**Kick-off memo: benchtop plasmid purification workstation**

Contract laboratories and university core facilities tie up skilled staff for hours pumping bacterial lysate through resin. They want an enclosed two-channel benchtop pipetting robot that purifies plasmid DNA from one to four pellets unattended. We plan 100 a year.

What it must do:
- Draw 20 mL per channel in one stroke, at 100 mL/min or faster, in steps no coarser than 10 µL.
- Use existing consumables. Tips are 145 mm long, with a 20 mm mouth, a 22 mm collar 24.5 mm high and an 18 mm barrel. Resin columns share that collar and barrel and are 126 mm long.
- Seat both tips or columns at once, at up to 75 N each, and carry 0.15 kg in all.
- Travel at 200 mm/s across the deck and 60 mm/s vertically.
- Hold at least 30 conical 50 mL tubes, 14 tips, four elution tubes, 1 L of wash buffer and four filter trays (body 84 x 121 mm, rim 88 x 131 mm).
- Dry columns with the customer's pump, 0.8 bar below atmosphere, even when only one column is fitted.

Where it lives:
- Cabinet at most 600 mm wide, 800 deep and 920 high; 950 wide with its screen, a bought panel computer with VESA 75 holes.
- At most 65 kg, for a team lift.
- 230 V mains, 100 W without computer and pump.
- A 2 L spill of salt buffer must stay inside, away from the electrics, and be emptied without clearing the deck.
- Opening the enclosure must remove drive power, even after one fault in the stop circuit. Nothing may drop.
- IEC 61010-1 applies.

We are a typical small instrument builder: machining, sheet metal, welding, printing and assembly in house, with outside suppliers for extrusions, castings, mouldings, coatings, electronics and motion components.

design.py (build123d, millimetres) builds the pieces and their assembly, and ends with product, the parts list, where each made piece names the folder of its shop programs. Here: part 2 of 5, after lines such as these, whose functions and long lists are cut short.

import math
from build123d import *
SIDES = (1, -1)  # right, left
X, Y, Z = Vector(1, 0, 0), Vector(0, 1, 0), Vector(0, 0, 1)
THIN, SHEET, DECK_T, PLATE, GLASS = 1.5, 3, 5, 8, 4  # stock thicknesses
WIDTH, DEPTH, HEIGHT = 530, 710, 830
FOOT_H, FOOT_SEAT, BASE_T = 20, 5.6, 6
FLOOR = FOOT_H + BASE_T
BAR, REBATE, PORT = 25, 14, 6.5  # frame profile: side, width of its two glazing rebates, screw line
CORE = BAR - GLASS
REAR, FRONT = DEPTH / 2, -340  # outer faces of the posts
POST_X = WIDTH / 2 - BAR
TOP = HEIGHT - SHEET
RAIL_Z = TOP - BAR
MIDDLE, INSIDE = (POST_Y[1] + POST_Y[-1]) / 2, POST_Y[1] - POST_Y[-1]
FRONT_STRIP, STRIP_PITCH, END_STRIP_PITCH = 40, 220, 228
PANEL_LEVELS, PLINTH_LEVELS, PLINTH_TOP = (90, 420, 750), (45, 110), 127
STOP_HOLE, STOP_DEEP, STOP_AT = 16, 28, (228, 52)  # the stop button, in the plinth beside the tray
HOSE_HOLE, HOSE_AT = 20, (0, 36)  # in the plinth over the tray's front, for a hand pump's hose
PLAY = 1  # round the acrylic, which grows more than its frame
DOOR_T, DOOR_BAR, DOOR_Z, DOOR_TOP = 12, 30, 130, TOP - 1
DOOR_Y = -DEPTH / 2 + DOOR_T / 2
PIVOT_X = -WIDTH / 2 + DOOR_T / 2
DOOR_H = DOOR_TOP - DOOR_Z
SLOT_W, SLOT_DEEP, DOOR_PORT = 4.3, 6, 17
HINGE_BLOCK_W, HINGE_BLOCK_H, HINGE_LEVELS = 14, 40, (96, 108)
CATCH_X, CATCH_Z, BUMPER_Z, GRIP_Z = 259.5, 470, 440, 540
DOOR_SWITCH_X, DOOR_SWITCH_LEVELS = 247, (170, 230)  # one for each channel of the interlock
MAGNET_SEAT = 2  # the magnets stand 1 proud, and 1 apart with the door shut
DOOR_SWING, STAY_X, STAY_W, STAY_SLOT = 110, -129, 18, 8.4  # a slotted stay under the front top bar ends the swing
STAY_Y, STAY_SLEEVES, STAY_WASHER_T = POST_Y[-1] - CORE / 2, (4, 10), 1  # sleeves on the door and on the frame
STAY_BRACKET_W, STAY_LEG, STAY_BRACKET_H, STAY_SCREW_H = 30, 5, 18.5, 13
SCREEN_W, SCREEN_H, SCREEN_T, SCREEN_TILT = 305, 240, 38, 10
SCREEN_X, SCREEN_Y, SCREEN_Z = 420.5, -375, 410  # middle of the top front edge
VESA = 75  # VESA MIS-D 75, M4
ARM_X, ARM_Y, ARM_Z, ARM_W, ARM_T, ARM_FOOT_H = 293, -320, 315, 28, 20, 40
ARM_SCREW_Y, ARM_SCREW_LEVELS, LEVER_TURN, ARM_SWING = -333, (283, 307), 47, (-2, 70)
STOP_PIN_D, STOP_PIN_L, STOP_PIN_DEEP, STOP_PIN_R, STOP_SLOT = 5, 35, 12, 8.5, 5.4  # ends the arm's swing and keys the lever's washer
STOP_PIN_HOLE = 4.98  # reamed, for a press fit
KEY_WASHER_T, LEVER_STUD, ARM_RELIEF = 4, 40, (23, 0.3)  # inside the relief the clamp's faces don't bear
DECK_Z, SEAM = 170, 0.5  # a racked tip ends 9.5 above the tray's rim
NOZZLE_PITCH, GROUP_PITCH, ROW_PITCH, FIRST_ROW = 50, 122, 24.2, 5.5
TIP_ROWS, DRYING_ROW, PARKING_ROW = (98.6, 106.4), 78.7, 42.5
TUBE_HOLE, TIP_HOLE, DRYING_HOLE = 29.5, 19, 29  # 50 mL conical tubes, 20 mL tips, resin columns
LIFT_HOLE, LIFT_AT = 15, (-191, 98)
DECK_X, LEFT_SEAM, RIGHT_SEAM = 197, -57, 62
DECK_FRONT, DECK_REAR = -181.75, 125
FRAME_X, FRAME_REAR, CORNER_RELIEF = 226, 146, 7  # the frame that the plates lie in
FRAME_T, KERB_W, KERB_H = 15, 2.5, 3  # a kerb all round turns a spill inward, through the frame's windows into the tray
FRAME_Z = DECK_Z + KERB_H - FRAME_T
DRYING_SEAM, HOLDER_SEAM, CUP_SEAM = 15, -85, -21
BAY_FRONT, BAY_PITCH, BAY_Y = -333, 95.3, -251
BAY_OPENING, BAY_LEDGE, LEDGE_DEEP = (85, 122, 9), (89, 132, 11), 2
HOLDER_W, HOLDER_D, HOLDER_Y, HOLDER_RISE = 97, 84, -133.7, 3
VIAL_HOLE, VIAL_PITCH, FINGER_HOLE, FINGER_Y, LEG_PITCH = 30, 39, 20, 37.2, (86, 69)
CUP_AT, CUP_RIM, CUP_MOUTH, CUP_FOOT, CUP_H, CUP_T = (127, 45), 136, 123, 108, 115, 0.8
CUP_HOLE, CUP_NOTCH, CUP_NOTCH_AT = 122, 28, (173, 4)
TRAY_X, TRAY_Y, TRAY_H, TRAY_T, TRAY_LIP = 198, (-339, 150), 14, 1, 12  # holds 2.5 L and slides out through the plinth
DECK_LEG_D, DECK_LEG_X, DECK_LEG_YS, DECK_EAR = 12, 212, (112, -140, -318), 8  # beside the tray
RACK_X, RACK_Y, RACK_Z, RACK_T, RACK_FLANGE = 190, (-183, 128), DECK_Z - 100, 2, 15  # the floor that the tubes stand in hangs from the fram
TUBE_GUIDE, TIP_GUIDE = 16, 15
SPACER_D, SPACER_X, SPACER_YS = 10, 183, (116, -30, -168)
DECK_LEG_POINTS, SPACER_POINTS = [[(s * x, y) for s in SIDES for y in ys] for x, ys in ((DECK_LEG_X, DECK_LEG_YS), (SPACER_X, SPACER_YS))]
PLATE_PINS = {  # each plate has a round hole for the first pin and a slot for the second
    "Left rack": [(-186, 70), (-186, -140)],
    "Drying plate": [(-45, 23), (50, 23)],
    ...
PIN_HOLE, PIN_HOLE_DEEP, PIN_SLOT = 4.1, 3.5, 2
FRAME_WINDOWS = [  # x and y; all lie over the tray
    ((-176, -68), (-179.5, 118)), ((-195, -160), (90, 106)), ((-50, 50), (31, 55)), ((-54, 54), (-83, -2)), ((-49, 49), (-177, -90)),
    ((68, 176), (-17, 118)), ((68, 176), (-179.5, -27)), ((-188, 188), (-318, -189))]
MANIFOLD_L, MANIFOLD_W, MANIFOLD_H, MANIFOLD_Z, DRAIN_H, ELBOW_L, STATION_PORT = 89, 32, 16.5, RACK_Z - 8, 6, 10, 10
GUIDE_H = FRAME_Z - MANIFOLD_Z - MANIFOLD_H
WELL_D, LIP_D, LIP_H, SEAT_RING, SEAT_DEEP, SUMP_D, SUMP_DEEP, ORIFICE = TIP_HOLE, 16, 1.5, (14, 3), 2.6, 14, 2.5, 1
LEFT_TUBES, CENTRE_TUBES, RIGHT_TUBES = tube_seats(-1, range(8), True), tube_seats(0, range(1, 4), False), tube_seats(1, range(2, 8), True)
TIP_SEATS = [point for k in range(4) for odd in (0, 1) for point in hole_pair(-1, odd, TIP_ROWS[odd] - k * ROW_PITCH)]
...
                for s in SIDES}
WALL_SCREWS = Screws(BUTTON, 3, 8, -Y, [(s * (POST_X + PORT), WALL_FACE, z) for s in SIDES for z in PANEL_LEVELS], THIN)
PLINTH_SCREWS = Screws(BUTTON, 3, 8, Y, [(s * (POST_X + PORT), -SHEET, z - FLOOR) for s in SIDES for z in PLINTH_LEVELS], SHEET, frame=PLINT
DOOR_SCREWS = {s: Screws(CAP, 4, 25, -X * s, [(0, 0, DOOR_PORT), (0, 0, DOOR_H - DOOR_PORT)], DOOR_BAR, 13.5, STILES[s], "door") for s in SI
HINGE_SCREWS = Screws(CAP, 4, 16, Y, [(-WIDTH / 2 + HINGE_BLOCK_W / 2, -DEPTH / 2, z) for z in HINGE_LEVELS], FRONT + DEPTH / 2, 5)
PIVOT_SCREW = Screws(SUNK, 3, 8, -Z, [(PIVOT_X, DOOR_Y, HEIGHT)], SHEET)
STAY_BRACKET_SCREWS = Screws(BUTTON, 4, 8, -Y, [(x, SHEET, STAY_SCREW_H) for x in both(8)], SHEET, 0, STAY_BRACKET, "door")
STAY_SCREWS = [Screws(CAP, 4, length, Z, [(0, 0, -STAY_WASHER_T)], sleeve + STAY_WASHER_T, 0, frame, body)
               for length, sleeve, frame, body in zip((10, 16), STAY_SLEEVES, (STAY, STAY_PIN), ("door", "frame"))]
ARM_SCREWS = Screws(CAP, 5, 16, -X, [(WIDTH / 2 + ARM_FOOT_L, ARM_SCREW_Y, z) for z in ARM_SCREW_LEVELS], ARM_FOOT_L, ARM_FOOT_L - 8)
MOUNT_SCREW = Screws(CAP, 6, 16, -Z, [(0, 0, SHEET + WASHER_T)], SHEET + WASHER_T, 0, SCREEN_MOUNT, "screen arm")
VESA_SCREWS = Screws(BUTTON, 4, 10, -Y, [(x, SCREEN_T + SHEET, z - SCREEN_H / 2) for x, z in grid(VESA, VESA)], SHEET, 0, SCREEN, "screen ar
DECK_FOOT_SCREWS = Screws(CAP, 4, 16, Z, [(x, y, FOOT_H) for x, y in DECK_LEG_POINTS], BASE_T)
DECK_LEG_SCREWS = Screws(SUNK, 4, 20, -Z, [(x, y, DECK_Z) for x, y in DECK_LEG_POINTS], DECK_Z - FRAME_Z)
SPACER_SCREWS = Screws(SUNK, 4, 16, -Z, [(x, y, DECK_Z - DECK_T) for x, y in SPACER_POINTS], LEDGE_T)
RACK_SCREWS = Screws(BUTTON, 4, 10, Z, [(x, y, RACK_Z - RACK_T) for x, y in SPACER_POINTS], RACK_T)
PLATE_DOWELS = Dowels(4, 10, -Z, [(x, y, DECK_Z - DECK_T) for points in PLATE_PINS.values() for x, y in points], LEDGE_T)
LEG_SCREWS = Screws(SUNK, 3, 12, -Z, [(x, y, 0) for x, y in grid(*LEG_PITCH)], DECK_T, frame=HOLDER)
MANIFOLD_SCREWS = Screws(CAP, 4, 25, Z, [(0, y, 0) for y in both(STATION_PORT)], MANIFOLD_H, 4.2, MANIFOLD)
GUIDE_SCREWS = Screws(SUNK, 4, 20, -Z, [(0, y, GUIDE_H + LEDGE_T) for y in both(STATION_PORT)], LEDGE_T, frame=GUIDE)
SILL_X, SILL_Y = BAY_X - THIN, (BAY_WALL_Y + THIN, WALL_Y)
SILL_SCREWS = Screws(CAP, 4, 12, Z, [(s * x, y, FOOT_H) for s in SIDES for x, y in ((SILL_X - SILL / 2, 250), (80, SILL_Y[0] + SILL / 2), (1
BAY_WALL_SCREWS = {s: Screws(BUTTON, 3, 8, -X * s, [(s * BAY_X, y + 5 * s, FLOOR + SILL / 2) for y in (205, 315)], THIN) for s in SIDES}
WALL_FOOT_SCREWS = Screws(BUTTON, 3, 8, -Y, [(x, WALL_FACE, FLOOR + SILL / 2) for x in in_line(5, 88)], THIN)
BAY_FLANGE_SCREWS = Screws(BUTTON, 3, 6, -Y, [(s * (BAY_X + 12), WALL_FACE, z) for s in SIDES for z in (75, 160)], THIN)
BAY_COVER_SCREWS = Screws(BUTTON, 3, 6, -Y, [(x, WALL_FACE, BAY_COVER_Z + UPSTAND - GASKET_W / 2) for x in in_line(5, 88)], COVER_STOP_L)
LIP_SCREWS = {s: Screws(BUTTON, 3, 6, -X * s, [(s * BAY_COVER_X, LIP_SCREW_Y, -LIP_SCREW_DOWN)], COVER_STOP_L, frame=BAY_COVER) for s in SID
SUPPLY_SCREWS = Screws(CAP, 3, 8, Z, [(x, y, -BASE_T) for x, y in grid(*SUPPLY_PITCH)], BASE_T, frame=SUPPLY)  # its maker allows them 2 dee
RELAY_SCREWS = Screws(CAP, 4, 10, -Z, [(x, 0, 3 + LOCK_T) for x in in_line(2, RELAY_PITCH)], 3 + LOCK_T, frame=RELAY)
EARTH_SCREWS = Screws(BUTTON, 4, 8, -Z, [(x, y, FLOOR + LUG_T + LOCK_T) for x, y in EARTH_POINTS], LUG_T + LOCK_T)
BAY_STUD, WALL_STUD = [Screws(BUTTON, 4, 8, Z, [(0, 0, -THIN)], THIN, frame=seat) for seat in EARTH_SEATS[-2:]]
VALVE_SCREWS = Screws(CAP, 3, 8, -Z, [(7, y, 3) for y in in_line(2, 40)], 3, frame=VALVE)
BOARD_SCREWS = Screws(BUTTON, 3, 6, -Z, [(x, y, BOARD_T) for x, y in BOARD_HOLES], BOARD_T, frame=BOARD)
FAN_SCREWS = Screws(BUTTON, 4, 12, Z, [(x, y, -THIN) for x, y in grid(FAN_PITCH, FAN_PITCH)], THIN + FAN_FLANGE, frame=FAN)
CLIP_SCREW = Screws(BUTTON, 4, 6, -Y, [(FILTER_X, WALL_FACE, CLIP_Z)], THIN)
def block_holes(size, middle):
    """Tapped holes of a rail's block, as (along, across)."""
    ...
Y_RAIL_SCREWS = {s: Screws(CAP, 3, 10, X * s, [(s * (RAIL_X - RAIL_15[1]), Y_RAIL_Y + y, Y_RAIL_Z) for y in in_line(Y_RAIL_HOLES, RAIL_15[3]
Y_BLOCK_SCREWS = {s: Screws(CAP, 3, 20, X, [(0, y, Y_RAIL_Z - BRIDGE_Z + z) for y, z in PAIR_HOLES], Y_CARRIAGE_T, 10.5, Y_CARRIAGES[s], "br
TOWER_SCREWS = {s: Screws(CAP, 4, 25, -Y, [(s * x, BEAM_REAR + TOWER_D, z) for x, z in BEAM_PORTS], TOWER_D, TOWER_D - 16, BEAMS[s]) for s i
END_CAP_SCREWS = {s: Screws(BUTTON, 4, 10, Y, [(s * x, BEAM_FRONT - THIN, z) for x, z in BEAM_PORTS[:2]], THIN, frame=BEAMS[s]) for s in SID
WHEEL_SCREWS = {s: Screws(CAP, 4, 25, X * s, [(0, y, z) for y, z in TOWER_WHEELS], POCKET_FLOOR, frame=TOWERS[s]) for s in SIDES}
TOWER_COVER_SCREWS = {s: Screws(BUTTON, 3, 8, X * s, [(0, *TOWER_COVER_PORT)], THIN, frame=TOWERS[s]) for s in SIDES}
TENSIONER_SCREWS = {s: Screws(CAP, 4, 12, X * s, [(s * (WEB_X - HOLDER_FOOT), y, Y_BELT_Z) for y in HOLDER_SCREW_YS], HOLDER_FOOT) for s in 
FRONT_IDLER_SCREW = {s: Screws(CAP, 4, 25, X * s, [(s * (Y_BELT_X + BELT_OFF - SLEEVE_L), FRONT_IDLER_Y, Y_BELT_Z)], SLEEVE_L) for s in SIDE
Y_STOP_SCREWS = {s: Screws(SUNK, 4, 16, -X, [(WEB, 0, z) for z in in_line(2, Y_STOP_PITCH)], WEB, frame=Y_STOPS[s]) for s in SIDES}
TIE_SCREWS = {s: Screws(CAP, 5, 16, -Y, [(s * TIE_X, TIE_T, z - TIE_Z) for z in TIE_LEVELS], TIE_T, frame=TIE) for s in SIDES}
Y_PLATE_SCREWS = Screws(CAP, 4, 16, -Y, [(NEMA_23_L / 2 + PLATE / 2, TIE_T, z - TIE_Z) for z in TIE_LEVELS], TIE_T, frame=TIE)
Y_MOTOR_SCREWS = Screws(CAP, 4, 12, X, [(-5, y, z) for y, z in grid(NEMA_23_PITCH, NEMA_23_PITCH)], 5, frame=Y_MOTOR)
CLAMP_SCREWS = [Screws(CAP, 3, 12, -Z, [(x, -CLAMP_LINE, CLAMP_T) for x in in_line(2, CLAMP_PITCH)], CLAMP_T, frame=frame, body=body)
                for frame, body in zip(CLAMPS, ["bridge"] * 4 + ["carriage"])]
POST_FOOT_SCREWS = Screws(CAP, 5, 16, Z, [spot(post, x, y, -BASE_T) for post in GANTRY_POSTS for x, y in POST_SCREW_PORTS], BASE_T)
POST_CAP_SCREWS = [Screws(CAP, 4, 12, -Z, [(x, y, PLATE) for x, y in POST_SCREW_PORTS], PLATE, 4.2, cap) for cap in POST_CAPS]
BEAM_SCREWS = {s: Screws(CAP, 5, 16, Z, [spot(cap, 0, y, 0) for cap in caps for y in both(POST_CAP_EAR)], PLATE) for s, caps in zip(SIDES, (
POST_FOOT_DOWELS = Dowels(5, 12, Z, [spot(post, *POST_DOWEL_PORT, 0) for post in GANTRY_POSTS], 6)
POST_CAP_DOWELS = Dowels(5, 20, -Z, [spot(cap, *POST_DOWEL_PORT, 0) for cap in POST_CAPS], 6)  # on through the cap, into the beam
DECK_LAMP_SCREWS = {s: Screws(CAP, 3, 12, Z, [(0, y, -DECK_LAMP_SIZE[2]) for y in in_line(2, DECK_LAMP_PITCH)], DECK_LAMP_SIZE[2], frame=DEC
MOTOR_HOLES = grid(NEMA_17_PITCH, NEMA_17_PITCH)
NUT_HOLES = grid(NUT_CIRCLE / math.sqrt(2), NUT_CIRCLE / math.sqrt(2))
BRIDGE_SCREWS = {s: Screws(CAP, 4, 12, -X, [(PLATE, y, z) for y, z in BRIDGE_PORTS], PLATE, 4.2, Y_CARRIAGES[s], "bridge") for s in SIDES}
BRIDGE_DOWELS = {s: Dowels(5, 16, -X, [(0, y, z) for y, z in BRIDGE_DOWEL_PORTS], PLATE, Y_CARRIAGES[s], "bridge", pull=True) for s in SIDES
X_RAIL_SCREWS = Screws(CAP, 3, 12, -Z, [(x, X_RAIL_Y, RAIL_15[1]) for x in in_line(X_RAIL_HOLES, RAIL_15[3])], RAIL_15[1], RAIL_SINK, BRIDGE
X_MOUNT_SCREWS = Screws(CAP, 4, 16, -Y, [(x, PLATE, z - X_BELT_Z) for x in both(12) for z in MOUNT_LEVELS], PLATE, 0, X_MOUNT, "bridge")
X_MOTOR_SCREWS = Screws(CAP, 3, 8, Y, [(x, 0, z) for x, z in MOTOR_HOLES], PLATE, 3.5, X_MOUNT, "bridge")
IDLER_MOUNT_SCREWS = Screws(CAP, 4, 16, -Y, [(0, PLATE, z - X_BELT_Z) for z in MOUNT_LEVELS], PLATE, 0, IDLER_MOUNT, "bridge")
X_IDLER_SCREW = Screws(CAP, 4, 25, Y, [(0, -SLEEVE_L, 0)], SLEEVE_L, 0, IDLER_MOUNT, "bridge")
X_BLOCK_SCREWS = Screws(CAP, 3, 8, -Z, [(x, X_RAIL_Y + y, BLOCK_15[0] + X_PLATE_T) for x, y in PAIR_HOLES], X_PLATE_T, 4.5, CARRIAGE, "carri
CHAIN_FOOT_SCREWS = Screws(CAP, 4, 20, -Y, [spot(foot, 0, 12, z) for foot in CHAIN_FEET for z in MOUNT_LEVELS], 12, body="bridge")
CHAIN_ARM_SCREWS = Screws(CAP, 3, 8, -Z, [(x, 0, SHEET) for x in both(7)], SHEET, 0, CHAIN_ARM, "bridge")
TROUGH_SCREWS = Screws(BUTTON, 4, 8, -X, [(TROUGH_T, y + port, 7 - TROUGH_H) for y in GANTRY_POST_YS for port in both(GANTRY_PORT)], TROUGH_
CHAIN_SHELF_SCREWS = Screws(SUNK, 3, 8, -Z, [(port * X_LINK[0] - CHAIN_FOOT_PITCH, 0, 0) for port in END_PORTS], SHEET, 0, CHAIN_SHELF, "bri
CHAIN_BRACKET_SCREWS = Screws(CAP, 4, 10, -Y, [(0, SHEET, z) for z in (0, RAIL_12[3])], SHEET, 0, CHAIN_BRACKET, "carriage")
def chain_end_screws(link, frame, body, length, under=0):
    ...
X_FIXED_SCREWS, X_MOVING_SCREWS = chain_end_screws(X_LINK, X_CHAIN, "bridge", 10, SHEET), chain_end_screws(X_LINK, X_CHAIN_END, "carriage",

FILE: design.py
Y_FIXED_SCREWS, Y_MOVING_SCREWS = chain_end_screws(Y_LINK, Y_CHAIN, "frame", 6), chain_end_screws(Y_LINK, Y_CHAIN_END, "bridge", 6)

COLUMN_SCREWS = Screws(CAP, 4, 12, Y, [(0, COLUMN_FACE, BRIDGE_Z + z - COLUMN_Z) for z in RIB_LEVELS], PLATE, 4.2, COLUMN, "carriage")
COLUMN_DOWELS = Dowels(5, 16, Y, [(0, COLUMN_FACE + PLATE, BRIDGE_Z + z - COLUMN_Z) for z in RIB_DOWEL_LEVELS], 9, COLUMN, "carriage")  # hold the column plumb
Z_RAIL_SCREWS = Screws(CAP, 3, 10, Y, [(s * Z_RAIL_X, COLUMN_FACE - RAIL_12[1], Z_RAIL_Z + z) for s in SIDES for z in in_line(Z_RAIL_HOLES, RAIL_12[3])], RAIL_12[1], RAIL_SINK, COLUMN, "carriage")
Z_FOOT_SCREWS = Screws(CAP, 4, 12, -Y, [(x, COLUMN_FACE + PLATE, Z_FOOT_H / 2) for x in both(20)], PLATE, 4.2, COLUMN, "carriage")
Z_PLATE_SCREWS = Screws(CAP, 4, 16, -Z, [(x, COLUMN_FACE + PLATE / 2, PLATE) for x in both(26)], PLATE, 0, Z_PLATE, "carriage")
Z_MOTOR_SCREWS = Screws(CAP, 3, 8, Z, [(x, y, 0) for x, y in MOTOR_HOLES], PLATE, 3.5, Z_PLATE, "carriage")
Z_BLOCK_SCREWS = Screws(CAP, 3, 12, Y, [(s * Z_RAIL_X + x, -SADDLE_T, z) for s in SIDES for z, x in block_holes(BLOCK_12, Z_BLOCK_Z)], SADDLE_T, 7, COLUMN, "head")
Z_NUT_SCREWS = Screws(CAP, 3, 10, Z, [(x, y, -NUT_FLANGE) for x, y in NUT_HOLES], NUT_FLANGE, 0, SADDLE, "head")
HEAD_SCREWS = Screws(CAP, 4, 16, Y, [(s * Z_RAIL_X, -SADDLE_T - PLATE, z) for s in SIDES for z in HEAD_LEVELS], PLATE, 0, COLUMN, "head")
HEAD_DOWELS = Dowels(5, 16, Y, [(s * HEAD_DOWEL_X, -SADDLE_T, z) for s, z in zip(SIDES, HEAD_LEVELS)], 9, COLUMN, "head")  # a refitted head keeps its aim
SHELF_SCREWS = Screws(CAP, 4, 12, -Y, [(x, BACK_Y + PLATE, z) for x in SHELF_PORTS for z in (FOOT_T / 2, STEADY_Z + PLATE / 2)], PLATE, 4.2, HEAD, "head")
PUMP_PLATE_SCREWS = Screws(CAP, 4, 12, -Y, [(x, BACK_Y + PLATE, PLATE / 2) for x in SHELF_PORTS], PLATE, 4.2, PUMP_PLATE, "head")
SHELF_DOWELS = Dowels(4, 16, -Y, [(x, BACK_Y, z) for z in (FOOT_T / 2, STEADY_Z + PLATE / 2, PUMP_PLATE_Z + PLATE / 2) for x in both(SHELF_DOWEL_X)], PLATE, HEAD, "head")
PUMP_MOTOR_SCREWS = Screws(CAP, 3, 12, Z, [(channel + x, y, 0) for channel in CHANNELS for x, y in MOTOR_HOLES], PLATE, 0, PUMP_PLATE, "head")
CYLINDER_SCREWS = [Screws(CAP, 3, 16, Z, [spot(Rot(0, 0, 120 * k), FLANGE_CIRCLE / 2, 0, -FLANGE_T) for k in range(3)], FLANGE_T, 0, pump, "head") for pump in PUMPS]
PLUNGER_SCREWS = [Screws(CAP, 3, 20, -Z, [(x, y, CROSSHEAD_Z + PLATE + NUT_FLANGE) for x, y in NUT_HOLES], PLATE + NUT_FLANGE - STEM_PILOT, 0, pump, f"plunger {k}")
                  for k, pump in enumerate(PUMPS, 1)]
EJECTOR_SCREWS = [Screws(SUNK, 3, 8, Z, [(0, y, EJECTOR_Z) for y in both(ROD_Y)], SHEET, 0, pump, f"ejector {k}") for k, pump in enumerate(PUMPS, 1)]  # their cones centre the plate
JUNCTION_SCREWS = Screws(BUTTON, 3, 6, -Z, [(x, y, BOARD_T) for x, y in JUNCTION_HOLES], BOARD_T, 0, JUNCTION, "head")
SEAM_SCREWS = {e: Screws(BUTTON, 3, 8, -X, [(HEAD_W / 2 + THIN, COVER_SEAM + e * SEAM_SCREW, z) for z in (FOOT_T / 2, PUMP_PLATE_Z + PLATE / 2)], THIN, 0, HEAD, "head") for e in SIDES}
COVER_SCREWS = {s: Screws(BUTTON, 3, 8, -X * s, [(s * (HEAD_W / 2 + THIN), BACK_Y + PLATE / 2, z) for z in COVER_LEVELS], THIN, 0, HEAD, "head") for s in SIDES}
MOTOR_LEAD_CLIPS = [at((x, DRIVE_Y + TOWER_BACK, MOTOR_LEAD_Z), -Y, Z) for x in MOTOR_LEAD_XS]
HEAD_CABLE_CLIP = HEAD * at((HEAD_CABLE_X, BACK_Y + PLATE / 2, BACK_H), Z, -X)


def p_clip_screw(d, frame, body):
    grip = 2 * P_CLIP_T + P_CLIP_WASHER_T
    return Screws(BUTTON, 4, 8, -Z, [(d / 2 + P_CLIP_REACH, 0, grip)], grip, 0, frame, body)


MOTOR_LEAD_SCREWS, HEAD_CABLE_SCREW = [p_clip_screw(MOTOR_LEAD_D, clip, "frame") for clip in MOTOR_LEAD_CLIPS], p_clip_screw(HEAD_CABLE_D, HEAD_CABLE_CLIP, "head")


# ---------------------------------------------------------------- cabinet

FRAME_SECTION = [(0, 0), (CORE, 0), (CORE, REBATE), (BAR, REBATE), (BAR, BAR), (REBATE, BAR), (REBATE, CORE), (0, CORE)]


def make_base_plate():
    with BuildPart() as plate:
        with BuildSketch():
            oblong(both(WIDTH / 2), (FRONT, REAR), 1)
            circles(3, [(BOARD_AT[0] + x, BOARD_AT[1] + y) for x, y in BOARD_HOLES])  # M3, for the standoffs
        extrude(amount=BASE_T)
        for screws in (POST_SCREWS, POST_FOOT_SCREWS, DECK_FOOT_SCREWS, SILL_SCREWS, SUPPLY_SCREWS):
            screws.clear(BASE)
        POST_FOOT_DOWELS.clear(BASE, BASE_T)
        for screws in (FOOT_SCREWS, RELAY_SCREWS, EARTH_SCREWS, VALVE_SCREWS):
            screws.tap(BASE, BASE_T)
    return plate.part


def corner_post(side, end):
    frame = POSTS[side, end]
    with BuildPart() as post:
        with BuildSketch():
            Polygon(*[(side * x, end * y) for x, y in FRAME_SECTION[::side * end]], align=None)
        extrude(amount=TOP - FLOOR)
        SIDE_RAIL_SCREWS[end].clear(frame)
        CROSS_RAIL_SCREWS[side].clear(frame)
        for screws in (POST_SCREWS, CORNER_SCREWS, PANEL_SCREWS[side], WALL_SCREWS if end > 0 else PLINTH_SCREWS):
            screws.tap(frame)
        if (side, end) == (-1, -1):
            HINGE_SCREWS.tap(frame)
        if (side, end) == (1, -1):
            ARM_SCREWS.tap(frame)
            bore(8.1, [at((CATCH_X - POST_X, -BAR, CATCH_Z - FLOOR), -Y)], MAGNET_SEAT)  # the catch's magnet
            bore(8, [at((DOOR_SWITCH_X - POST_X, -CORE, z - FLOOR), -Y) for z in DOOR_SWITCH_LEVELS], CORE)  # M8 x 1, the door switches
    return post.part


def make_right_rear_post():
    return corner_post(1, 1)


def make_left_rear_post():
    return corner_post(-1, 1)


def make_catch_post():
    return corner_post(1, -1)


def make_hinge_post():
    return corner_post(-1, -1)


def top_rail(length, frame, *patterns):
    with BuildPart() as rail:
        with BuildSketch(Plane.XZ):
            Polygon(*FRAME_SECTION, align=None)
        extrude(amount=length / 2, both=True)
        for screws in (STRIP_SCREWS, *patterns):
            screws.tap(frame)
    return rail.part


def make_side_rail():
    return top_rail(INSIDE, SIDE_RAILS[0], *SIDE_RAIL_SCREWS.values())


def make_cross_rail():
    return top_rail(2 * POST_X, CROSS_RAILS[1], *CROSS_RAIL_SCREWS.values(), STAY_SCREWS[1])


def make_right_strip():
    with BuildPart() as strip:
        with BuildSketch():
            oblong((0, BAR), (FRONT, REAR), 1)
        extrude(amount=SHEET)
        for screws in (CORNER_SCREWS, STRIP_SCREWS):
            screws.clear(SIDE_STRIPS[1])
    return strip.part


def make_left_strip():
    with BuildPart() as strip:
        with BuildSketch() as outline:
            oblong((-BAR, 0), (FRONT, REAR))
            oblong((-BAR, DOOR_T - BAR), (DOOR_Y, FRONT))  # the ear over the door's pivot
            circles(DOOR_T, [(PIVOT_X + POST_X, DOOR_Y)], Mode.ADD)
            fillet(nearest(outline, (0, REAR), (-BAR, REAR), (0, FRONT), (DOOR_T - BAR, FRONT)), 1)
        extrude(amount=SHEET)
        for screws in (CORNER_SCREWS, STRIP_SCREWS, PIVOT_SCREW):
            screws.clear(SIDE_STRIPS[-1])
    return strip.part


def end_strip(end, width):
    with BuildPart() as strip:
        with BuildSketch():
            oblong(both(POST_X - 0.2), (end * BAR, end * (BAR - width)), 1)
        extrude(amount=SHEET)
        STRIP_SCREWS.clear(END_STRIPS[end])
    return strip.part


def make_rear_strip():
    return end_strip(1, BAR)


def make_front_strip():
    return end_strip(-1, FRONT_STRIP)


def make_top_window():
    with BuildPart() as window:
        with BuildSketch() as outline:
            Rectangle(2 * (POST_X + REBATE - PLAY), INSIDE - 2 * PLAY)
            Rectangle(2 * (POST_X - PLAY), INSIDE + 2 * (REBATE - PLAY))
            fillet(outline.vertices(), 2)
        extrude(amount=GLASS)
        STRIP_SCREWS.clear(WINDOW, 4.5)
    return window.part


def wall_outline(plane, half, play):
    """A panel that lies in the rebates of two posts and a rail, with an ear up each post."""
    with BuildSketch(plane) as outline:
        oblong(both(half + REBATE - play), (0, TOP - FLOOR - play))
        oblong(both(half + play), (RAIL_Z + REBATE - FLOOR - play, TOP), mode=CUT)
        fillet(outline.vertices(), 2)
    return outline.sketch


def make_side_panel():
    with BuildPart() as panel:
        extrude(wall_outline(Plane.YZ, INSIDE / 2, PLAY), amount=GLASS / 2, both=True)
        PANEL_SCREWS[1].clear(PANELS[0], 4.5)
    return panel.part


def make_rear_wall():
    level = SOCKET_Z - FLOOR
    with BuildPart() as wall:
        extrude(wall_outline(front(), POST_X, SEAM), amount=-THIN)
        with BuildSketch(front()):
            with Locations((INLET_X, level)):
                RectangleRounded(*INLET_CUT, 1)
            with Locations(*[(x, level) for x in OUTLET_XS]):
                RectangleRounded(*OUTLET_CUT, 1)
            circles(USB_HOLE, [(USB_X, level)], Mode.ADD)
            circles(BULKHEAD_HOLE, [(BULKHEAD_X, level)], Mode.ADD)
            for z in in_line(7, 7):  # the fan's grille
                with Locations((FAN_X, level + z)):
                    SlotOverall(2 * round(math.sqrt(28 ** 2 - z ** 2)), 4)
            with Locations((VENT_AT[0], VENT_AT[1] - FLOOR)), GridLocations(VENT_PITCH, 0, VENT_COUNT, 1):
                SlotOverall(*VENT_SLOT, rotation=90)
        extrude(amount=-THIN, mode=CUT)
        for screws in (WALL_SCREWS, WALL_FOOT_SCREWS, BAY_FLANGE_SCREWS, BAY_COVER_SCREWS, FAN_SCREWS, CLIP_SCREW, WALL_STUD):
            screws.clear(WALL)
    return wall.part


def make_plinth():
    with BuildPart() as plinth:
        with BuildSketch(front()):
            oblong(both(POST_X + REBATE - SEAM), (0, PLINTH_TOP - FLOOR), 2)
            oblong(both(TRAY_X + PLAY), (-5, TRAY_H + 2 * TRAY_T + PLAY), 1, CUT)  # the tray's way out
            circles(STOP_HOLE, [STOP_AT])
            circles(HOSE_HOLE, [HOSE_AT])
        extrude(amount=SHEET)
        PLINTH_SCREWS.clear(PLINTH)
    return plinth.part


# ---------------------------------------------------------------- door and screen arm

PANE_Z = DOOR_BAR - SLOT_DEEP
DOOR_MAGNETS = [(CATCH_X, CATCH_Z), *[(DOOR_SWITCH_X, z) for z in DOOR_SWITCH_LEVELS]]
STOP_PIN = Pos(-STOP_PIN_R, 0, 0)


def stile(side):
    with BuildPart() as bar:
        block((0, -side * DOOR_BAR), both(DOOR_T / 2), (0, DOOR_H))
        with BuildSketch(Plane.YZ.offset(-side * DOOR_BAR)), Locations((0, DOOR_H / 2)):
            SlotCenterToCenter(DOOR_H - 2 * PANE_Z, SLOT_W, rotation=90)
        extrude(amount=side * SLOT_DEEP, mode=CUT)
        DOOR_SCREWS[side].clear(STILES[side])
        if side < 0:  # seats of the pivot bushes
            seats = [at((DOOR_T / 2, 0, DOOR_H)), at((DOOR_T / 2, 0, 0), -Z)]
            bore(8, seats, 9, point=True)
            lead_in(8, seats)
        else:  # magnets for the catch and the door switches, and a finger grip
            bore(8.1, [at((x - WIDTH / 2, DOOR_T / 2, z - DOOR_Z), Y) for x, z in DOOR_MAGNETS], MAGNET_SEAT)
            with BuildSketch(Plane.YZ), Locations((0, GRIP_Z - DOOR_Z)):
                SlotOverall(80, 8, rotation=90)
            extrude(amount=-5, mode=CUT)
    return bar.part


def make_hinge_stile():
    return stile(-1)


def make_catch_stile():
    return stile(1)


def make_door_rail():
    half = WIDTH / 2 - DOOR_BAR
    with BuildPart() as rail:
        block(both(half), both(DOOR_T / 2), (0, DOOR_BAR))
        block(both(half), both(SLOT_W / 2), (PANE_Z, DOOR_BAR), CUT)
        for screws in (*DOOR_SCREWS.values(), STAY_BRACKET_SCREWS):
            screws.tap(DOOR_RAILS[1])
    return rail.part


def make_door_pane():
    with BuildPart() as pane:
        with BuildSketch(front()):
            oblong(both(WIDTH / 2 - PANE_Z - PLAY), (0, DOOR_H - 2 * PANE_Z - PLAY), 2)
        extrude(amount=GLASS / 2, both=True)
    return pane.part


def make_stay_bracket():
    reach = STAY_Y - STAY_BRACKET.position.Y + 6
    with BuildPart() as bracket:
        with BuildSketch(Plane.YZ) as section:
            Polygon((0, 0), (reach, 0), (reach, STAY_LEG), (SHEET, STAY_LEG), (SHEET, STAY_BRACKET_H), (0, STAY_BRACKET_H), align=None)
        extrude(section.sketch, amount=STAY_BRACKET_W / 2, both=True)
        STAY_BRACKET_SCREWS.clear(STAY_BRACKET)
        STAY_SCREWS[0].tap(STAY_BRACKET, STAY_LEG)
    return bracket.part


def make_door_stay():
    swung = HINGE * Rot(0, 0, -DOOR_SWING) * HINGE.inverse() * STAY
    near, far = -STAY_X - 3, round((swung.position - STAY_PIN.position).length - (STAY_SLOT - 8) / 2, 1)
    with BuildPart() as stay:
        with BuildSketch():
            with Locations((far / 2, 0)):
                SlotCenterToCenter(far, STAY_W)
            with Locations(((near + far) / 2, 0)):
                SlotCenterToCenter(far - near, STAY_SLOT, mode=CUT)
            circles(8.2, [(0, 0)])
        extrude(amount=SHEET)
    return stay.part


def make_hinge_block():
    with BuildPart() as hinge:
        block((-DOOR_T / 2, HINGE_BLOCK_W - DOOR_T / 2), (-DOOR_T / 2, FRONT - DOOR_Y), (-HINGE_BLOCK_H, 0))
        bore(6, [at((0, 0, 0))], 13, point=True)  # reamed for the lower pivot, ISO 2338
        lead_in(6, [at((0, 0, 0))])
        HINGE_SCREWS.clear(HINGE)
    return hinge.part


def make_pivot_pin():
    with BuildPart() as pin:
        Cylinder(5.98 / 2, 8, align=DOWN)
        chamfer(pin.edges().sort_by(Axis.Z)[0], 0.5)
        bore(3, [at((0, 0, 0))], 8)  # M3
    return pin.part


def make_arm_foot():
    with BuildPart() as foot:
        with BuildSketch() as outline:
            oblong((WIDTH / 2 - ARM_X, ARM_W / 2), (FRONT - ARM_Y, ARM_W / 2))
            fillet(nearest(outline, (ARM_W / 2, ARM_W / 2)), 10)
        extrude(amount=-ARM_FOOT_H)
        bore(6, [at((0, 0, 0))], 18)  # M6, for the clamping lever
        bore(5, [at((0, 0, 0))], 21, point=True)
        bore(STOP_PIN_HOLE, [STOP_PIN], STOP_PIN_DEEP + 1, point=True)
        bore(ARM_RELIEF[0], [at((0, 0, 0))], ARM_RELIEF[1])
        ARM_SCREWS.clear(ARM)
    return foot.part

def make_arm_link():
    reach, slack = SCREEN_X - ARM_X, math.degrees((STOP_SLOT - STOP_PIN_D) / 2 / STOP_PIN_R)
    way = CenterArc((0, 0), STOP_PIN_R, 180 - ARM_SWING[1] + slack, ARM_SWING[1] - ARM_SWING[0] - 2 * slack)
    with BuildPart() as link:
        with BuildSketch():
            with Locations((reach / 2, 0)):
                SlotCenterToCenter(reach, ARM_W)
            circles(CLEARANCE[6], [(0, 0)])
            SlotArc(way, STOP_SLOT, mode=CUT)
        extrude(amount=ARM_T)
        bore(ARM_RELIEF[0], [at((0, 0, ARM_T))], ARM_RELIEF[1])
        MOUNT_SCREW.tap(ARM, ARM_T)
    return link.part


def make_key_washer():  # the stop pin keeps it from turning, so that the arm can't unscrew the lever
    with BuildPart() as washer:
        with BuildSketch():
            Circle(ARM_W / 2)
            circles(CLEARANCE[6], [(0, 0)])
            circles(STOP_SLOT, [(-STOP_PIN_R, 0)])
        extrude(amount=KEY_WASHER_T)
    return washer.part


def make_screen_mount():
    screen = SCREEN_MOUNT.inverse() * SCREEN
    low = spot(screen, 0, SCREEN_T + SHEET / 2, -SCREEN_H / 2 - VESA / 2 - 10)
    knee = low.Y + (SHEET / 2 - low.Z) * math.tan(math.radians(SCREEN_TILT))
    half = VESA / 2 + 10
    with BuildPart() as mount:
        extrude(bent_section(Plane.YZ, [(low.Y, low.Z), (knee, SHEET / 2), (ARM_W / 2, SHEET / 2)], SHEET), amount=half, both=True)
        with BuildSketch():  # the top flange narrows to the link's width
            for s in SIDES:
                Polygon(*[(s * half, -ARM_W / 2), (s * half, ARM_W / 2), (s * ARM_W / 2, ARM_W / 2)][::s], align=None)
        extrude(amount=SHEET, mode=CUT)
        for screws in (MOUNT_SCREW, VESA_SCREWS):
            screws.clear(SCREEN_MOUNT)
    return mount.part


# ---------------------------------------------------------------- deck


def make_drip_tray():  # its two ends are welded on
    edge = TRAY_T / 2
    x, (near, far) = TRAY_X - edge, TRAY_Y
    with BuildPart() as tray:
        extrude(bent_section(front(near + TRAY_T), [(-x, TRAY_H), (-x, edge), (x, edge), (x, TRAY_H)], TRAY_T), amount=far - near - 2 * TRAY_T, dir=Y)
    return tray.part


def make_tray_back():
    with BuildPart() as end:
        with BuildSketch(front(TRAY_Y[1])):
            oblong(both(TRAY_X), (0, TRAY_H), TRAY_T)
        extrude(amount=TRAY_T)
    return end.part


def make_tray_front():  # its lip is the grip
    face, top, tip = TRAY_Y[0] + TRAY_T / 2, TRAY_H + 1.5 * TRAY_T, TRAY_Y[0] - TRAY_LIP
    with BuildPart() as end:
        extrude(bent_section(Plane.YZ, [(face, 0), (face, top), (tip, top)], TRAY_T), amount=TRAY_X, both=True)
        fillet(end.edges().filter_by(Axis.Z).group_by(Axis.Y)[0], 5)
    return end.part


def make_deck_frame():
    wing, narrow = GANTRY_POST_YS[1] + BEAM_W / 2 + SEAM, DECK_X + KERB_W
    ear, inset = [DECK_LEG_YS[-1] + y for y in both(DECK_EAR)], CORNER_RELIEF / 3
    with BuildPart() as frame:
        with BuildSketch(Plane.XY.offset(KERB_H)):
            oblong(both(FRAME_X), (wing, FRAME_REAR), 6)
            oblong(both(narrow), (BAY_FRONT - KERB_W, 0), 2)
            oblong(both(DECK_LEG_X + DECK_EAR), ear, 4)
            for x, y in FRAME_WINDOWS:
                oblong(x, y, 6, CUT)
            circles(DRYING_HOLE, DRYING_SEATS)
            circles(CUP_HOLE + 1, [CUP_AT])
            circles(CUP_NOTCH, [CUP_NOTCH_AT])
        extrude(amount=-FRAME_T)
        with BuildSketch():  # all but the kerb is level with the plates
            oblong(both(FRAME_X - KERB_W), (wing + KERB_W, FRAME_REAR - KERB_W), 6.5)
            for s in SIDES:
                oblong((s * narrow, s * FRAME_X), ear)
        extrude(amount=KERB_H, mode=CUT)
        with BuildSketch(Plane.XY.offset(-DECK_T)):  # the plates' bed
            oblong(both(DECK_X), (BAY_FRONT, DECK_REAR))
            circles(CORNER_RELIEF, [(x, y) for x in both(DECK_X - inset) for y in (BAY_FRONT + inset, DECK_REAR - inset)], Mode.ADD)
        extrude(amount=DECK_T + KERB_H, mode=CUT)
        PLATE_DOWELS.seat(DECK, through=True)
        for screws in (DECK_LEG_SCREWS, SPACER_SCREWS, GUIDE_SCREWS):
            screws.clear(DECK)
    return frame.part


def pillar(d, point, z, *patterns):
    """A round bar between two heights, tapped at both ends."""
    with BuildPart() as bar:
        Cylinder(d / 2, z[1] - z[0], align=UP)
        for screws in patterns:
            screws.tap(Pos(*point, z[0]))
    return bar.part


def make_deck_leg():
    return pillar(DECK_LEG_D, DECK_LEG_POINTS[0], (FLOOR, FRAME_Z), DECK_FOOT_SCREWS, DECK_LEG_SCREWS)


def make_deck_spacer():  # hangs the rack floor from the frame
    return pillar(SPACER_D, SPACER_POINTS[0], (RACK_Z, FRAME_Z), RACK_SCREWS, SPACER_SCREWS)


def make_rack_floor():
    edge = RACK_T / 2
    near, far = RACK_Y[0] + edge, RACK_Y[1] - edge
    vials = [(x, HOLDER_Y + y) for x, y in grid(NOZZLE_PITCH, VIAL_PITCH)]
    with BuildPart() as floor:
        extrude(bent_section(Plane.YZ, [(near, RACK_FLANGE), (near, -edge), (far, -edge), (far, RACK_FLANGE)], RACK_T), amount=RACK_X, both=True)
        with BuildSketch():
            circles(TUBE_GUIDE, LEFT_TUBES + CENTRE_TUBES + RIGHT_TUBES + vials, Mode.ADD)
            circles(TIP_GUIDE, TIP_SEATS + PARKING_SEATS, Mode.ADD)
            with Locations((MANIFOLD.position.X - ELBOW_L / 2, DRYING_ROW)):  # room for the manifold and its elbow
                RectangleRounded(MANIFOLD_L + ELBOW_L + 2 * PLAY, MANIFOLD_W + 2 * PLAY, 1)
        extrude(amount=-RACK_T, mode=CUT)
        RACK_SCREWS.clear(RACK)
    return floor.part


def deck_outline(x, y):
    """A plate between its seams."""
    oblong((x[0] + SEAM / 2, x[1] - SEAM / 2), (y[0] + SEAM / 2, y[1] - SEAM / 2), 1)


def pin_holes(name):
    """A blind hole and a blind slot underneath, by which a plate is located on its two pins."""
    first, second = PLATE_PINS[name]
    with BuildSketch(Plane.XY.offset(-DECK_T)) as holes:
        circles(PIN_HOLE, [first], Mode.ADD)
        with Locations(second):
            SlotCenterToCenter(PIN_SLOT, PIN_HOLE, rotation=90 if first[0] == second[0] else 0)
    extrude(holes.sketch, amount=PIN_HOLE_DEEP, mode=CUT)


def make_left_rack():
    with BuildPart() as rack:
        with BuildSketch():
            deck_outline((-DECK_X, LEFT_SEAM), (DECK_FRONT, DECK_REAR))
            circles(TUBE_HOLE, LEFT_TUBES)
            circles(TIP_HOLE, TIP_SEATS)
            circles(LIFT_HOLE, [LIFT_AT])
        extrude(amount=-DECK_T)
        block((-DECK_X, LEFT_SEAM), (DRYING_SEAM - 0.15, DRYING_SEAM + 0.15), (-0.3, 0), CUT)  # the line between tips and tubes
        pin_holes("Left rack")
    return rack.part


def make_drying_plate():
    with BuildPart() as plate:
        with BuildSketch():
            deck_outline((LEFT_SEAM, RIGHT_SEAM), (DRYING_SEAM, DECK_REAR))
            circles(DRYING_HOLE, DRYING_SEATS)
            circles(TIP_HOLE, PARKING_SEATS)
        extrude(amount=-DECK_T)
        pin_holes("Drying plate")
    return plate.part


def make_centre_rack():
    with BuildPart() as rack:
        with BuildSketch():
            deck_outline((LEFT_SEAM, RIGHT_SEAM), (HOLDER_SEAM, DRYING_SEAM))
            circles(TUBE_HOLE, CENTRE_TUBES)
        extrude(amount=-DECK_T)
        pin_holes("Centre rack")
    return rack.part


def make_holder_plate():
    with BuildPart() as plate:
        with BuildSketch():
            deck_outline((LEFT_SEAM, RIGHT_SEAM), (DECK_FRONT, HOLDER_SEAM))
            with Locations((0, HOLDER_Y)):
                RectangleRounded(HOLDER_W + 2 * SEAM, HOLDER_D + 2 * SEAM, 2, mode=CUT)
        extrude(amount=-DECK_T)
        pin_holes("Holder plate")
    return plate.part


def make_cup_plate():
    with BuildPart() as plate:
        with BuildSketch():
            deck_outline((RIGHT_SEAM, DECK_X), (CUP_SEAM, DECK_REAR))
            circles(CUP_HOLE, [CUP_AT])
            circles(CUP_NOTCH, [CUP_NOTCH_AT])
        extrude(amount=-DECK_T)
        pin_holes("Cup plate")
    return plate.part


def make_right_rack():
    with BuildPart() as rack:
        with BuildSketch():
            deck_outline((RIGHT_SEAM, DECK_X), (DECK_FRONT, CUP_SEAM))
            circles(TUBE_HOLE, RIGHT_TUBES)
        extrude(amount=-DECK_T)
        pin_holes("Right rack")
    return rack.part


def make_bay_plate():
    bays = [(x, BAY_Y) for x in in_line(4, BAY_PITCH)]
    with BuildPart() as plate:
        with BuildSketch():
            deck_outline(both(DECK_X), (BAY_FRONT, DECK_FRONT))
            with Locations(*bays):
                RectangleRounded(*BAY_OPENING, mode=CUT)
        extrude(amount=-DECK_T)
        with BuildSketch(), Locations(*bays):  # ledges for the rims of the filter trays
            RectangleRounded(*BAY_LEDGE)
        extrude(amount=-LEDGE_DEEP, mode=CUT)
        pin_holes("Bay plate")
    return plate.part


def make_holder_top():
    with BuildPart() as top:
        with BuildSketch():
            RectangleRounded(HOLDER_W, HOLDER_D, 2)
            circles(VIAL_HOLE, grid(NOZZLE_PITCH, VIAL_PITCH))
            circles(FINGER_HOLE, [(0, y) for y in both(FINGER_Y)])
        extrude(amount=-DECK_T)
        LEG_SCREWS.clear(HOLDER)
    return top.part


def make_holder_leg():
    length = DECK_Z + HOLDER_RISE - DECK_T - RACK_Z
    with BuildPart() as leg:
        Cylinder(SPACER_D / 2, length, align=DOWN)
        chamfer(leg.edges().sort_by(Axis.Z)[0], 1)
        LEG_SCREWS.tap(HOLDER * Pos(*grid(*LEG_PITCH)[0], -DECK_T))
    return leg.part


def make_wash_cup():
    edge = CUP_T / 2
    with BuildPart() as cup:
        with BuildSketch(Plane.XZ):
            with BuildLine():
                FilletPolyline((0, edge), (CUP_FOOT / 2 - edge, edge), (CUP_MOUTH / 2 - edge, CUP_H - edge), (CUP_RIM / 2, CUP_H - edge), radius=4)
            trace(line_width=CUP_T)
        revolve(axis=Axis.Z)
    return cup.part


def make_drying_manifold():
    mouths = [at((x, 0, MANIFOLD_H)) for x in CHANNELS]
    drain = [at((-MANIFOLD_L / 2, 0, DRAIN_H), -X)]
    with BuildPart() as manifold:
        Box(MANIFOLD_L, MANIFOLD_W, MANIFOLD_H, align=UP)
        bore(SEAT_RING[0] + 2 * SEAT_RING[1], mouths, SEAT_DEEP)  # the guide squeezes the O-ring by 13 %; the column's cone sits in it like a stopper
        bore(SUMP_D, mouths, SEAT_DEEP + SUMP_DEEP)
        bore(ORIFICE, mouths, MANIFOLD_H - DRAIN_H)  # an empty well lets in only 8 L a minute, so that the other keeps its vacuum
        bore(5, drain, MANIFOLD_L / 2 + NOZZLE_PITCH / 2 + ORIFICE / 4, point=True)
        bore(6, drain, 9)  # M6, for the hose elbow
        MANIFOLD_SCREWS.clear(MANIFOLD)
    return manifold.part


def make_column_guide():
    mouths = [at((x, 0, GUIDE_H)) for x in CHANNELS]
    with BuildPart() as guide:
        Box(MANIFOLD_L, MANIFOLD_W, GUIDE_H, align=UP)
        bore(WELL_D, mouths, GUIDE_H - LIP_H)
        bore(LIP_D, mouths, GUIDE_H)  # the lip clamps the O-ring
        lead_in(WELL_D, mouths)
        for screws in (MANIFOLD_SCREWS, GUIDE_SCREWS):
            screws.tap(GUIDE)
    return guide.part


# ---------------------------------------------------------------- electronics bay

BEND_RELIEF = 2.5 * THIN
UPSTAND_Y = WALL_Y - GASKET_GAP  # the outer face of the cover's rear flange


def make_bay_sill():
    with BuildPart() as sill:
        with BuildSketch():
            oblong(both(SILL_X), SILL_Y, 2)
            oblong(both(SILL_X - SILL), (SILL_Y[0] + SILL, SILL_Y[1] - SILL), 2, CUT)
        extrude(amount=SILL)
        for screws in (SILL_SCREWS, WALL_FOOT_SCREWS, *BAY_WALL_SCREWS.values()):
            screws.tap(BAY, SILL)
    return sill.part


def make_bay_wall():
    edge, top, level = THIN / 2, BAY_COVER_Z - THIN - FLOOR, GROMMET_Z - FLOOR
    x, near, far, tip = BAY_X - edge, BAY_WALL_Y + edge, WALL_Y - edge, BAY_X + BAY_FLANGE
    with BuildPart() as wall:
        extrude(bent_section(Plane.XY, [(-tip, far), (-x, far), (-x, near), (x, near), (x, far), (tip, far)], THIN), amount=top, dir=Z)
        for s, y in GROMMETS:
            bore(GROMMET_HOLE, [at((s * BAY_X, y, level), X * s)], THIN)
            block((s * SILL_X, s * BAY_X), (y - GROMMET_SLOT / 2, y + GROMMET_SLOT / 2), (level, top), CUT)
        for screws in (*BAY_WALL_SCREWS.values(), BAY_STUD):
            screws.clear(BAY)
        for screws in (BAY_FLANGE_SCREWS, *LIP_SCREWS.values()):
            screws.clinch(BAY, THIN)
    return wall.part


def make_bay_cover():
    edge = THIN / 2
    x, near, far = BAY_COVER_X - edge, BAY_COVER_Y + edge, UPSTAND_Y - edge
    with BuildPart() as cover:
        extrude(bent_section(Plane.YZ, [(near, -BAY_LIP), (near, -edge), (far, -edge), (far, UPSTAND)], THIN), amount=BAY_COVER_X - BEND_RELIEF, both=True)
        extrude(bent_section(front(BAY_COVER_Y + BEND_RELIEF), [(-x, -BAY_LIP), (-x, -edge), (x, -edge), (x, -BAY_LIP)], THIN),
                amount=UPSTAND_Y - BAY_COVER_Y - 2 * BEND_RELIEF, dir=Y)
        bore(4, [at((*COVER_EARTH, 0))], THIN)  # the earth stud
        BAY_COVER_SCREWS.clinch(BAY_COVER, THIN)
        for screws in LIP_SCREWS.values():
            screws.clear(BAY_COVER)
    return cover.part


def make_cover_gasket():  # stuck to the cover's rear flange; the rear wall squeezes it by 25 %, down to the standoffs
    with BuildPart() as gasket:
        with BuildSketch(front(UPSTAND_Y)):
            oblong(both(BAY_COVER_X - BEND_RELIEF), (UPSTAND - GASKET_W, UPSTAND))
            circles(GASKET_HOLE, [(place.position.X, place.position.Z) for place in BAY_COVER_SCREWS.places(BAY_COVER)])
        extrude(amount=-GASKET_T)
    return gasket.part


def make_cover_rim():  # bedded in adhesive sealant, which also fills its corner with the cover's rear flange
    rear = UPSTAND_Y - THIN
    with BuildPart() as rim:
        with BuildSketch(Plane.YZ):
            Polygon((BAY_COVER_Y, 0), (rear - 2, 0), (rear, 2), (rear, COVER_RIM[1]), (BAY_COVER_Y, COVER_RIM[1]), align=None)
        extrude(amount=COVER_RIM[0] / 2, both=True)
    return rim.part


def circuit_board(size, holes):
    with BuildPart() as board:
        with BuildSketch():
            Rectangle(*size)
            circles(3.2, holes)
        extrude(amount=BOARD_T)
    return board.part


def make_controller_board():
    return circuit_board(BOARD_SIZE, BOARD_HOLES)


def make_junction_board():
    return circuit_board(JUNCTION_SIZE, JUNCTION_HOLES)


# ---------------------------------------------------------------- Y axis

BEAM_SECTION = [(0, 0), (BEAM_W, 0), (BEAM_W, BEAM_H), (0, BEAM_H), (0, BEAM_H - UPPER_FLANGE), (BEAM_W - WEB, BEAM_H - UPPER_FLANGE),
                (BEAM_W - WEB, LOWER_FLANGE), (0, LOWER_FLANGE)]
BOSS_EDGE, POST_HOLLOW = BEAM_W / 2 - GANTRY_BOSS, BEAM_W / 2 - GANTRY_WALL
QUADRANTS = [(1, 1), (-1, 1), (-1, -1), (1, -1)]
POST_OUTLINE = [(s * BEAM_W / 2, e * BEAM_W / 2) for s, e in QUADRANTS]
POST_HOLE = [(s * x, e * y) for s, e in QUADRANTS for x, y in [(POST_HOLLOW, BOSS_EDGE), (BOSS_EDGE, BOSS_EDGE), (BOSS_EDGE, POST_HOLLOW)][::s * e]]


def make_gantry_post():  # a square profile with a boss in each corner, its ends milled square
    post_frame = GANTRY_POSTS[0]
    with BuildPart() as post:
        with BuildSketch():
            Polygon(*POST_OUTLINE, align=None)
            Polygon(*POST_HOLE, align=None, mode=CUT)
        extrude(amount=GANTRY_POST_L)
        for screws in (POST_FOOT_SCREWS, POST_CAP_SCREWS[0]):
            screws.tap(post_frame)
        for dowels in (POST_FOOT_DOWELS, POST_CAP_DOWELS):
            dowels.seat(post_frame)
    return post.part


def make_chain_post():
    with BuildPart() as post:
        add(make_gantry_post())
        TROUGH_SCREWS.tap(GANTRY_POSTS[0], GANTRY_BOSS)
    return post.part


def make_post_cap():
    with BuildPart() as cap:
        with BuildSketch():
            RectangleRounded(BEAM_W, POST_CAP_L, 6)
        extrude(amount=PLATE)
        for screws in (POST_CAP_SCREWS[0], BEAM_SCREWS[1]):
            screws.clear(POST_CAPS[0])
        POST_CAP_DOWELS.clear(POST_CAPS[0], PLATE)
    return cap.part


def y_beam(side):
    frame, shoulder = BEAMS[side], Y_RAIL_Z - RAIL_15[0] / 2 - BEAM_Z
    with BuildPart() as beam:
        with BuildSketch(front(BEAM_REAR)):
            Polygon(*[(side * x, z) for x, z in BEAM_SECTION[::side]], align=None)
        extrude(amount=BEAM_REAR - BEAM_FRONT)
        with BuildSketch(Plane.YZ.offset(side * (BEAM_W - WEB))):
            oblong((Y_RAIL_Y - Y_RAIL_L / 2 - RAIL_SEAT_RUN, BEAM_REAR + RAIL_SEAT_RUN), (shoulder, shoulder + RAIL_SEAT_W), 6.5)
        extrude(amount=side * RAIL_SEAT, mode=CUT)
        for screws in (Y_RAIL_SCREWS, TENSIONER_SCREWS):
            screws[side].tap(frame, WEB)
        for screws in (BEAM_SCREWS, DECK_LAMP_SCREWS):
            screws[side].tap(frame, LOWER_FLANGE)
        for screws in (TOWER_SCREWS, END_CAP_SCREWS):
            screws[side].tap(frame)
        Y_STOP_SCREWS[side].clear(frame)
        POST_CAP_DOWELS.clear(frame, PLATE + LOWER_FLANGE)
        if side < 0:
            bore(8, [at((BEAM_X - Y_SWITCH_X, Y_SWITCH_Y, 0), -Z)], LOWER_FLANGE)  # M8 x 1, the home switch, which the bridge end passes over
    return beam.part


def make_right_y_beam():
    return y_beam(1)


def make_left_y_beam():
    return y_beam(-1)


def make_beam_cap():
    with BuildPart() as cap:
        with BuildSketch(front()):
            oblong((0, BEAM_W), (0, BEAM_H), 1)
            circles(CLEARANCE[4] - 0.3, BEAM_PORTS[:2])
        extrude(amount=THIN / 2, both=True)
    return cap.part


TOWER_OUTLINE = ((BEAM_REAR - DRIVE_Y, TOWER_BACK), (TOWER_Z - DRIVE_Z, TOWER_TOP - DRIVE_Z))


def make_right_tower():
    near, corner = TOWER_OUTLINE[0][0], Y_BELT_Z - DRIVE_Z
    mouth, wall, roof = BEAM_Z + BEAM_H - UPPER_FLANGE - DRIVE_Z, near + 2.5, corner + ROLLER_OFF + POCKET_HALF
    with BuildPart() as tower:
        block((THIN, TOWER_W), *TOWER_OUTLINE)
        with BuildSketch(Plane.YZ) as pocket:  # the belt's way
            Polygon((near - 5, corner - POCKET_HALF), (POCKET_HALF, corner - POCKET_HALF), (POCKET_HALF, POCKET_HALF), (-POCKET_HALF, POCKET_HALF),
                    (-POCKET_HALF, roof), (wall, roof), (wall, mouth), (near - 5, mouth), align=None)
            fillet(nearest(pocket, (POCKET_HALF, corner - POCKET_HALF), (POCKET_HALF, POCKET_HALF), (-POCKET_HALF, POCKET_HALF), (wall, roof)), 6)
        extrude(amount=POCKET_FLOOR, mode=CUT)
        bore(BEARING_SEAT, [at((TOWER_W, 0, 0), X)], TOWER_W)  # one bore for both F688 bearings
        lead_in(BEARING_SEAT, [at((TOWER_W, 0, 0), X), at((POCKET_FLOOR, 0, 0), -X)])
        TOWER_SCREWS[1].clear(TOWERS[1])
        for screws in (WHEEL_SCREWS, TOWER_COVER_SCREWS, TIE_SCREWS):
            screws[1].tap(TOWERS[1])
    return tower.part


def make_left_tower():
    with BuildPart() as tower:
        add(mirror(make_right_tower(), Plane.YZ, mode=Mode.PRIVATE))
    return tower.part


def make_tower_cover():
    with BuildPart() as cover:
        with BuildSketch(Plane.YZ):
            oblong(*TOWER_OUTLINE, 1)
            circles(HUB_D + 2, [(0, 0)])
        extrude(amount=THIN)
        for screws in (WHEEL_SCREWS, TOWER_COVER_SCREWS):
            screws[1].clear(TOWERS[1])
    return cover.part


STUB_L = BEAM_X + TOWER_W + BEARING_FLANGE - STUB_FROM  # under its head
STUB_GROOVE = BEAM_X + POCKET_FLOOR - BEARING_FLANGE - STUB_FROM


def make_stub_shaft():
    r, groove, flat = JOURNAL / 2, STUB_GROOVE - CLIP_T - 0.1, Y_BELT_X - HUB_SCREW - STUB_FROM
    with BuildPart() as shaft:
        revolve(half_section([(0, 0), (r - 0.5, 0), (r, 0.5), (r, groove), (3, groove), (3, STUB_GROOVE), (r, STUB_GROOVE), (r, STUB_L), (5.25, STUB_L),
                              (5.25, STUB_L + 2), (0, STUB_L + 2)]), Axis.Z)
        block((3.5, 5), both(5), (flat - 3.5, flat + 3.5), CUT)  # for the pulley's set screw
    return shaft.part


def make_cross_shaft():
    r, shoulder = CROSS_D / 2, COUPLING_X - CROSS_FROM
    end = shoulder + COUPLING_GRIP
    with BuildPart() as shaft:
        revolve(half_section([(0, 0), (r - 0.5, 0), (r, 0.5), (r, shoulder - 0.5), (r - 0.5, shoulder), (4, shoulder), (4, end - 0.5), (3.5, end), (0, end)]), Axis.Z)
        bore(8.02, [at((0, 0, 0), -Z)], 13, point=True)  # slides on the motor's shaft
        bore(4, [at((r, 0, CROSS_SCREW), X)], r)  # M4, the set screw
    return shaft.part


def make_rear_tie():
    with BuildPart() as tie:
        block(both(BEAM_X + BEAM_W), (0, TIE_T), (0, TIE_H))
        for screws in (*TIE_SCREWS.values(), Y_PLATE_SCREWS):
            screws.clear(TIE)
        for screws in MOTOR_LEAD_SCREWS:
            screws.tap(TIE, TIE_T)
    return tie.part


def make_y_motor_plate():
    half, bottom = NEMA_23 / 2, TIE_Z - DRIVE_Z
    with BuildPart() as plate:
        with BuildSketch(Plane.YZ) as outline:
            Polygon((-half, half), (-half, -half), (-8, bottom), (TOWER_BACK, bottom), (TOWER_BACK, -half), (half, -half), (half, half), align=None)
            fillet(nearest(outline, (-half, half), (half, half), (half, -half), (-half, -half), (-8, bottom)), 2)
            circles(NEMA_23_PILOT + 0.1, [(0, 0)])  # NEMA 23
            oblong((TOWER_BACK - 4, TOWER_BACK + 5), (-half - 9, -half), 4, CUT)  # clears the tie's edge
        extrude(amount=PLATE)
        lead_in(NEMA_23_PILOT + 0.1, [at((0, 0, 0), -X)])
        Y_MOTOR_SCREWS.tap(Y_MOTOR, PLATE)
        Y_PLATE_SCREWS.tap(Y_MOTOR)
    return plate.part
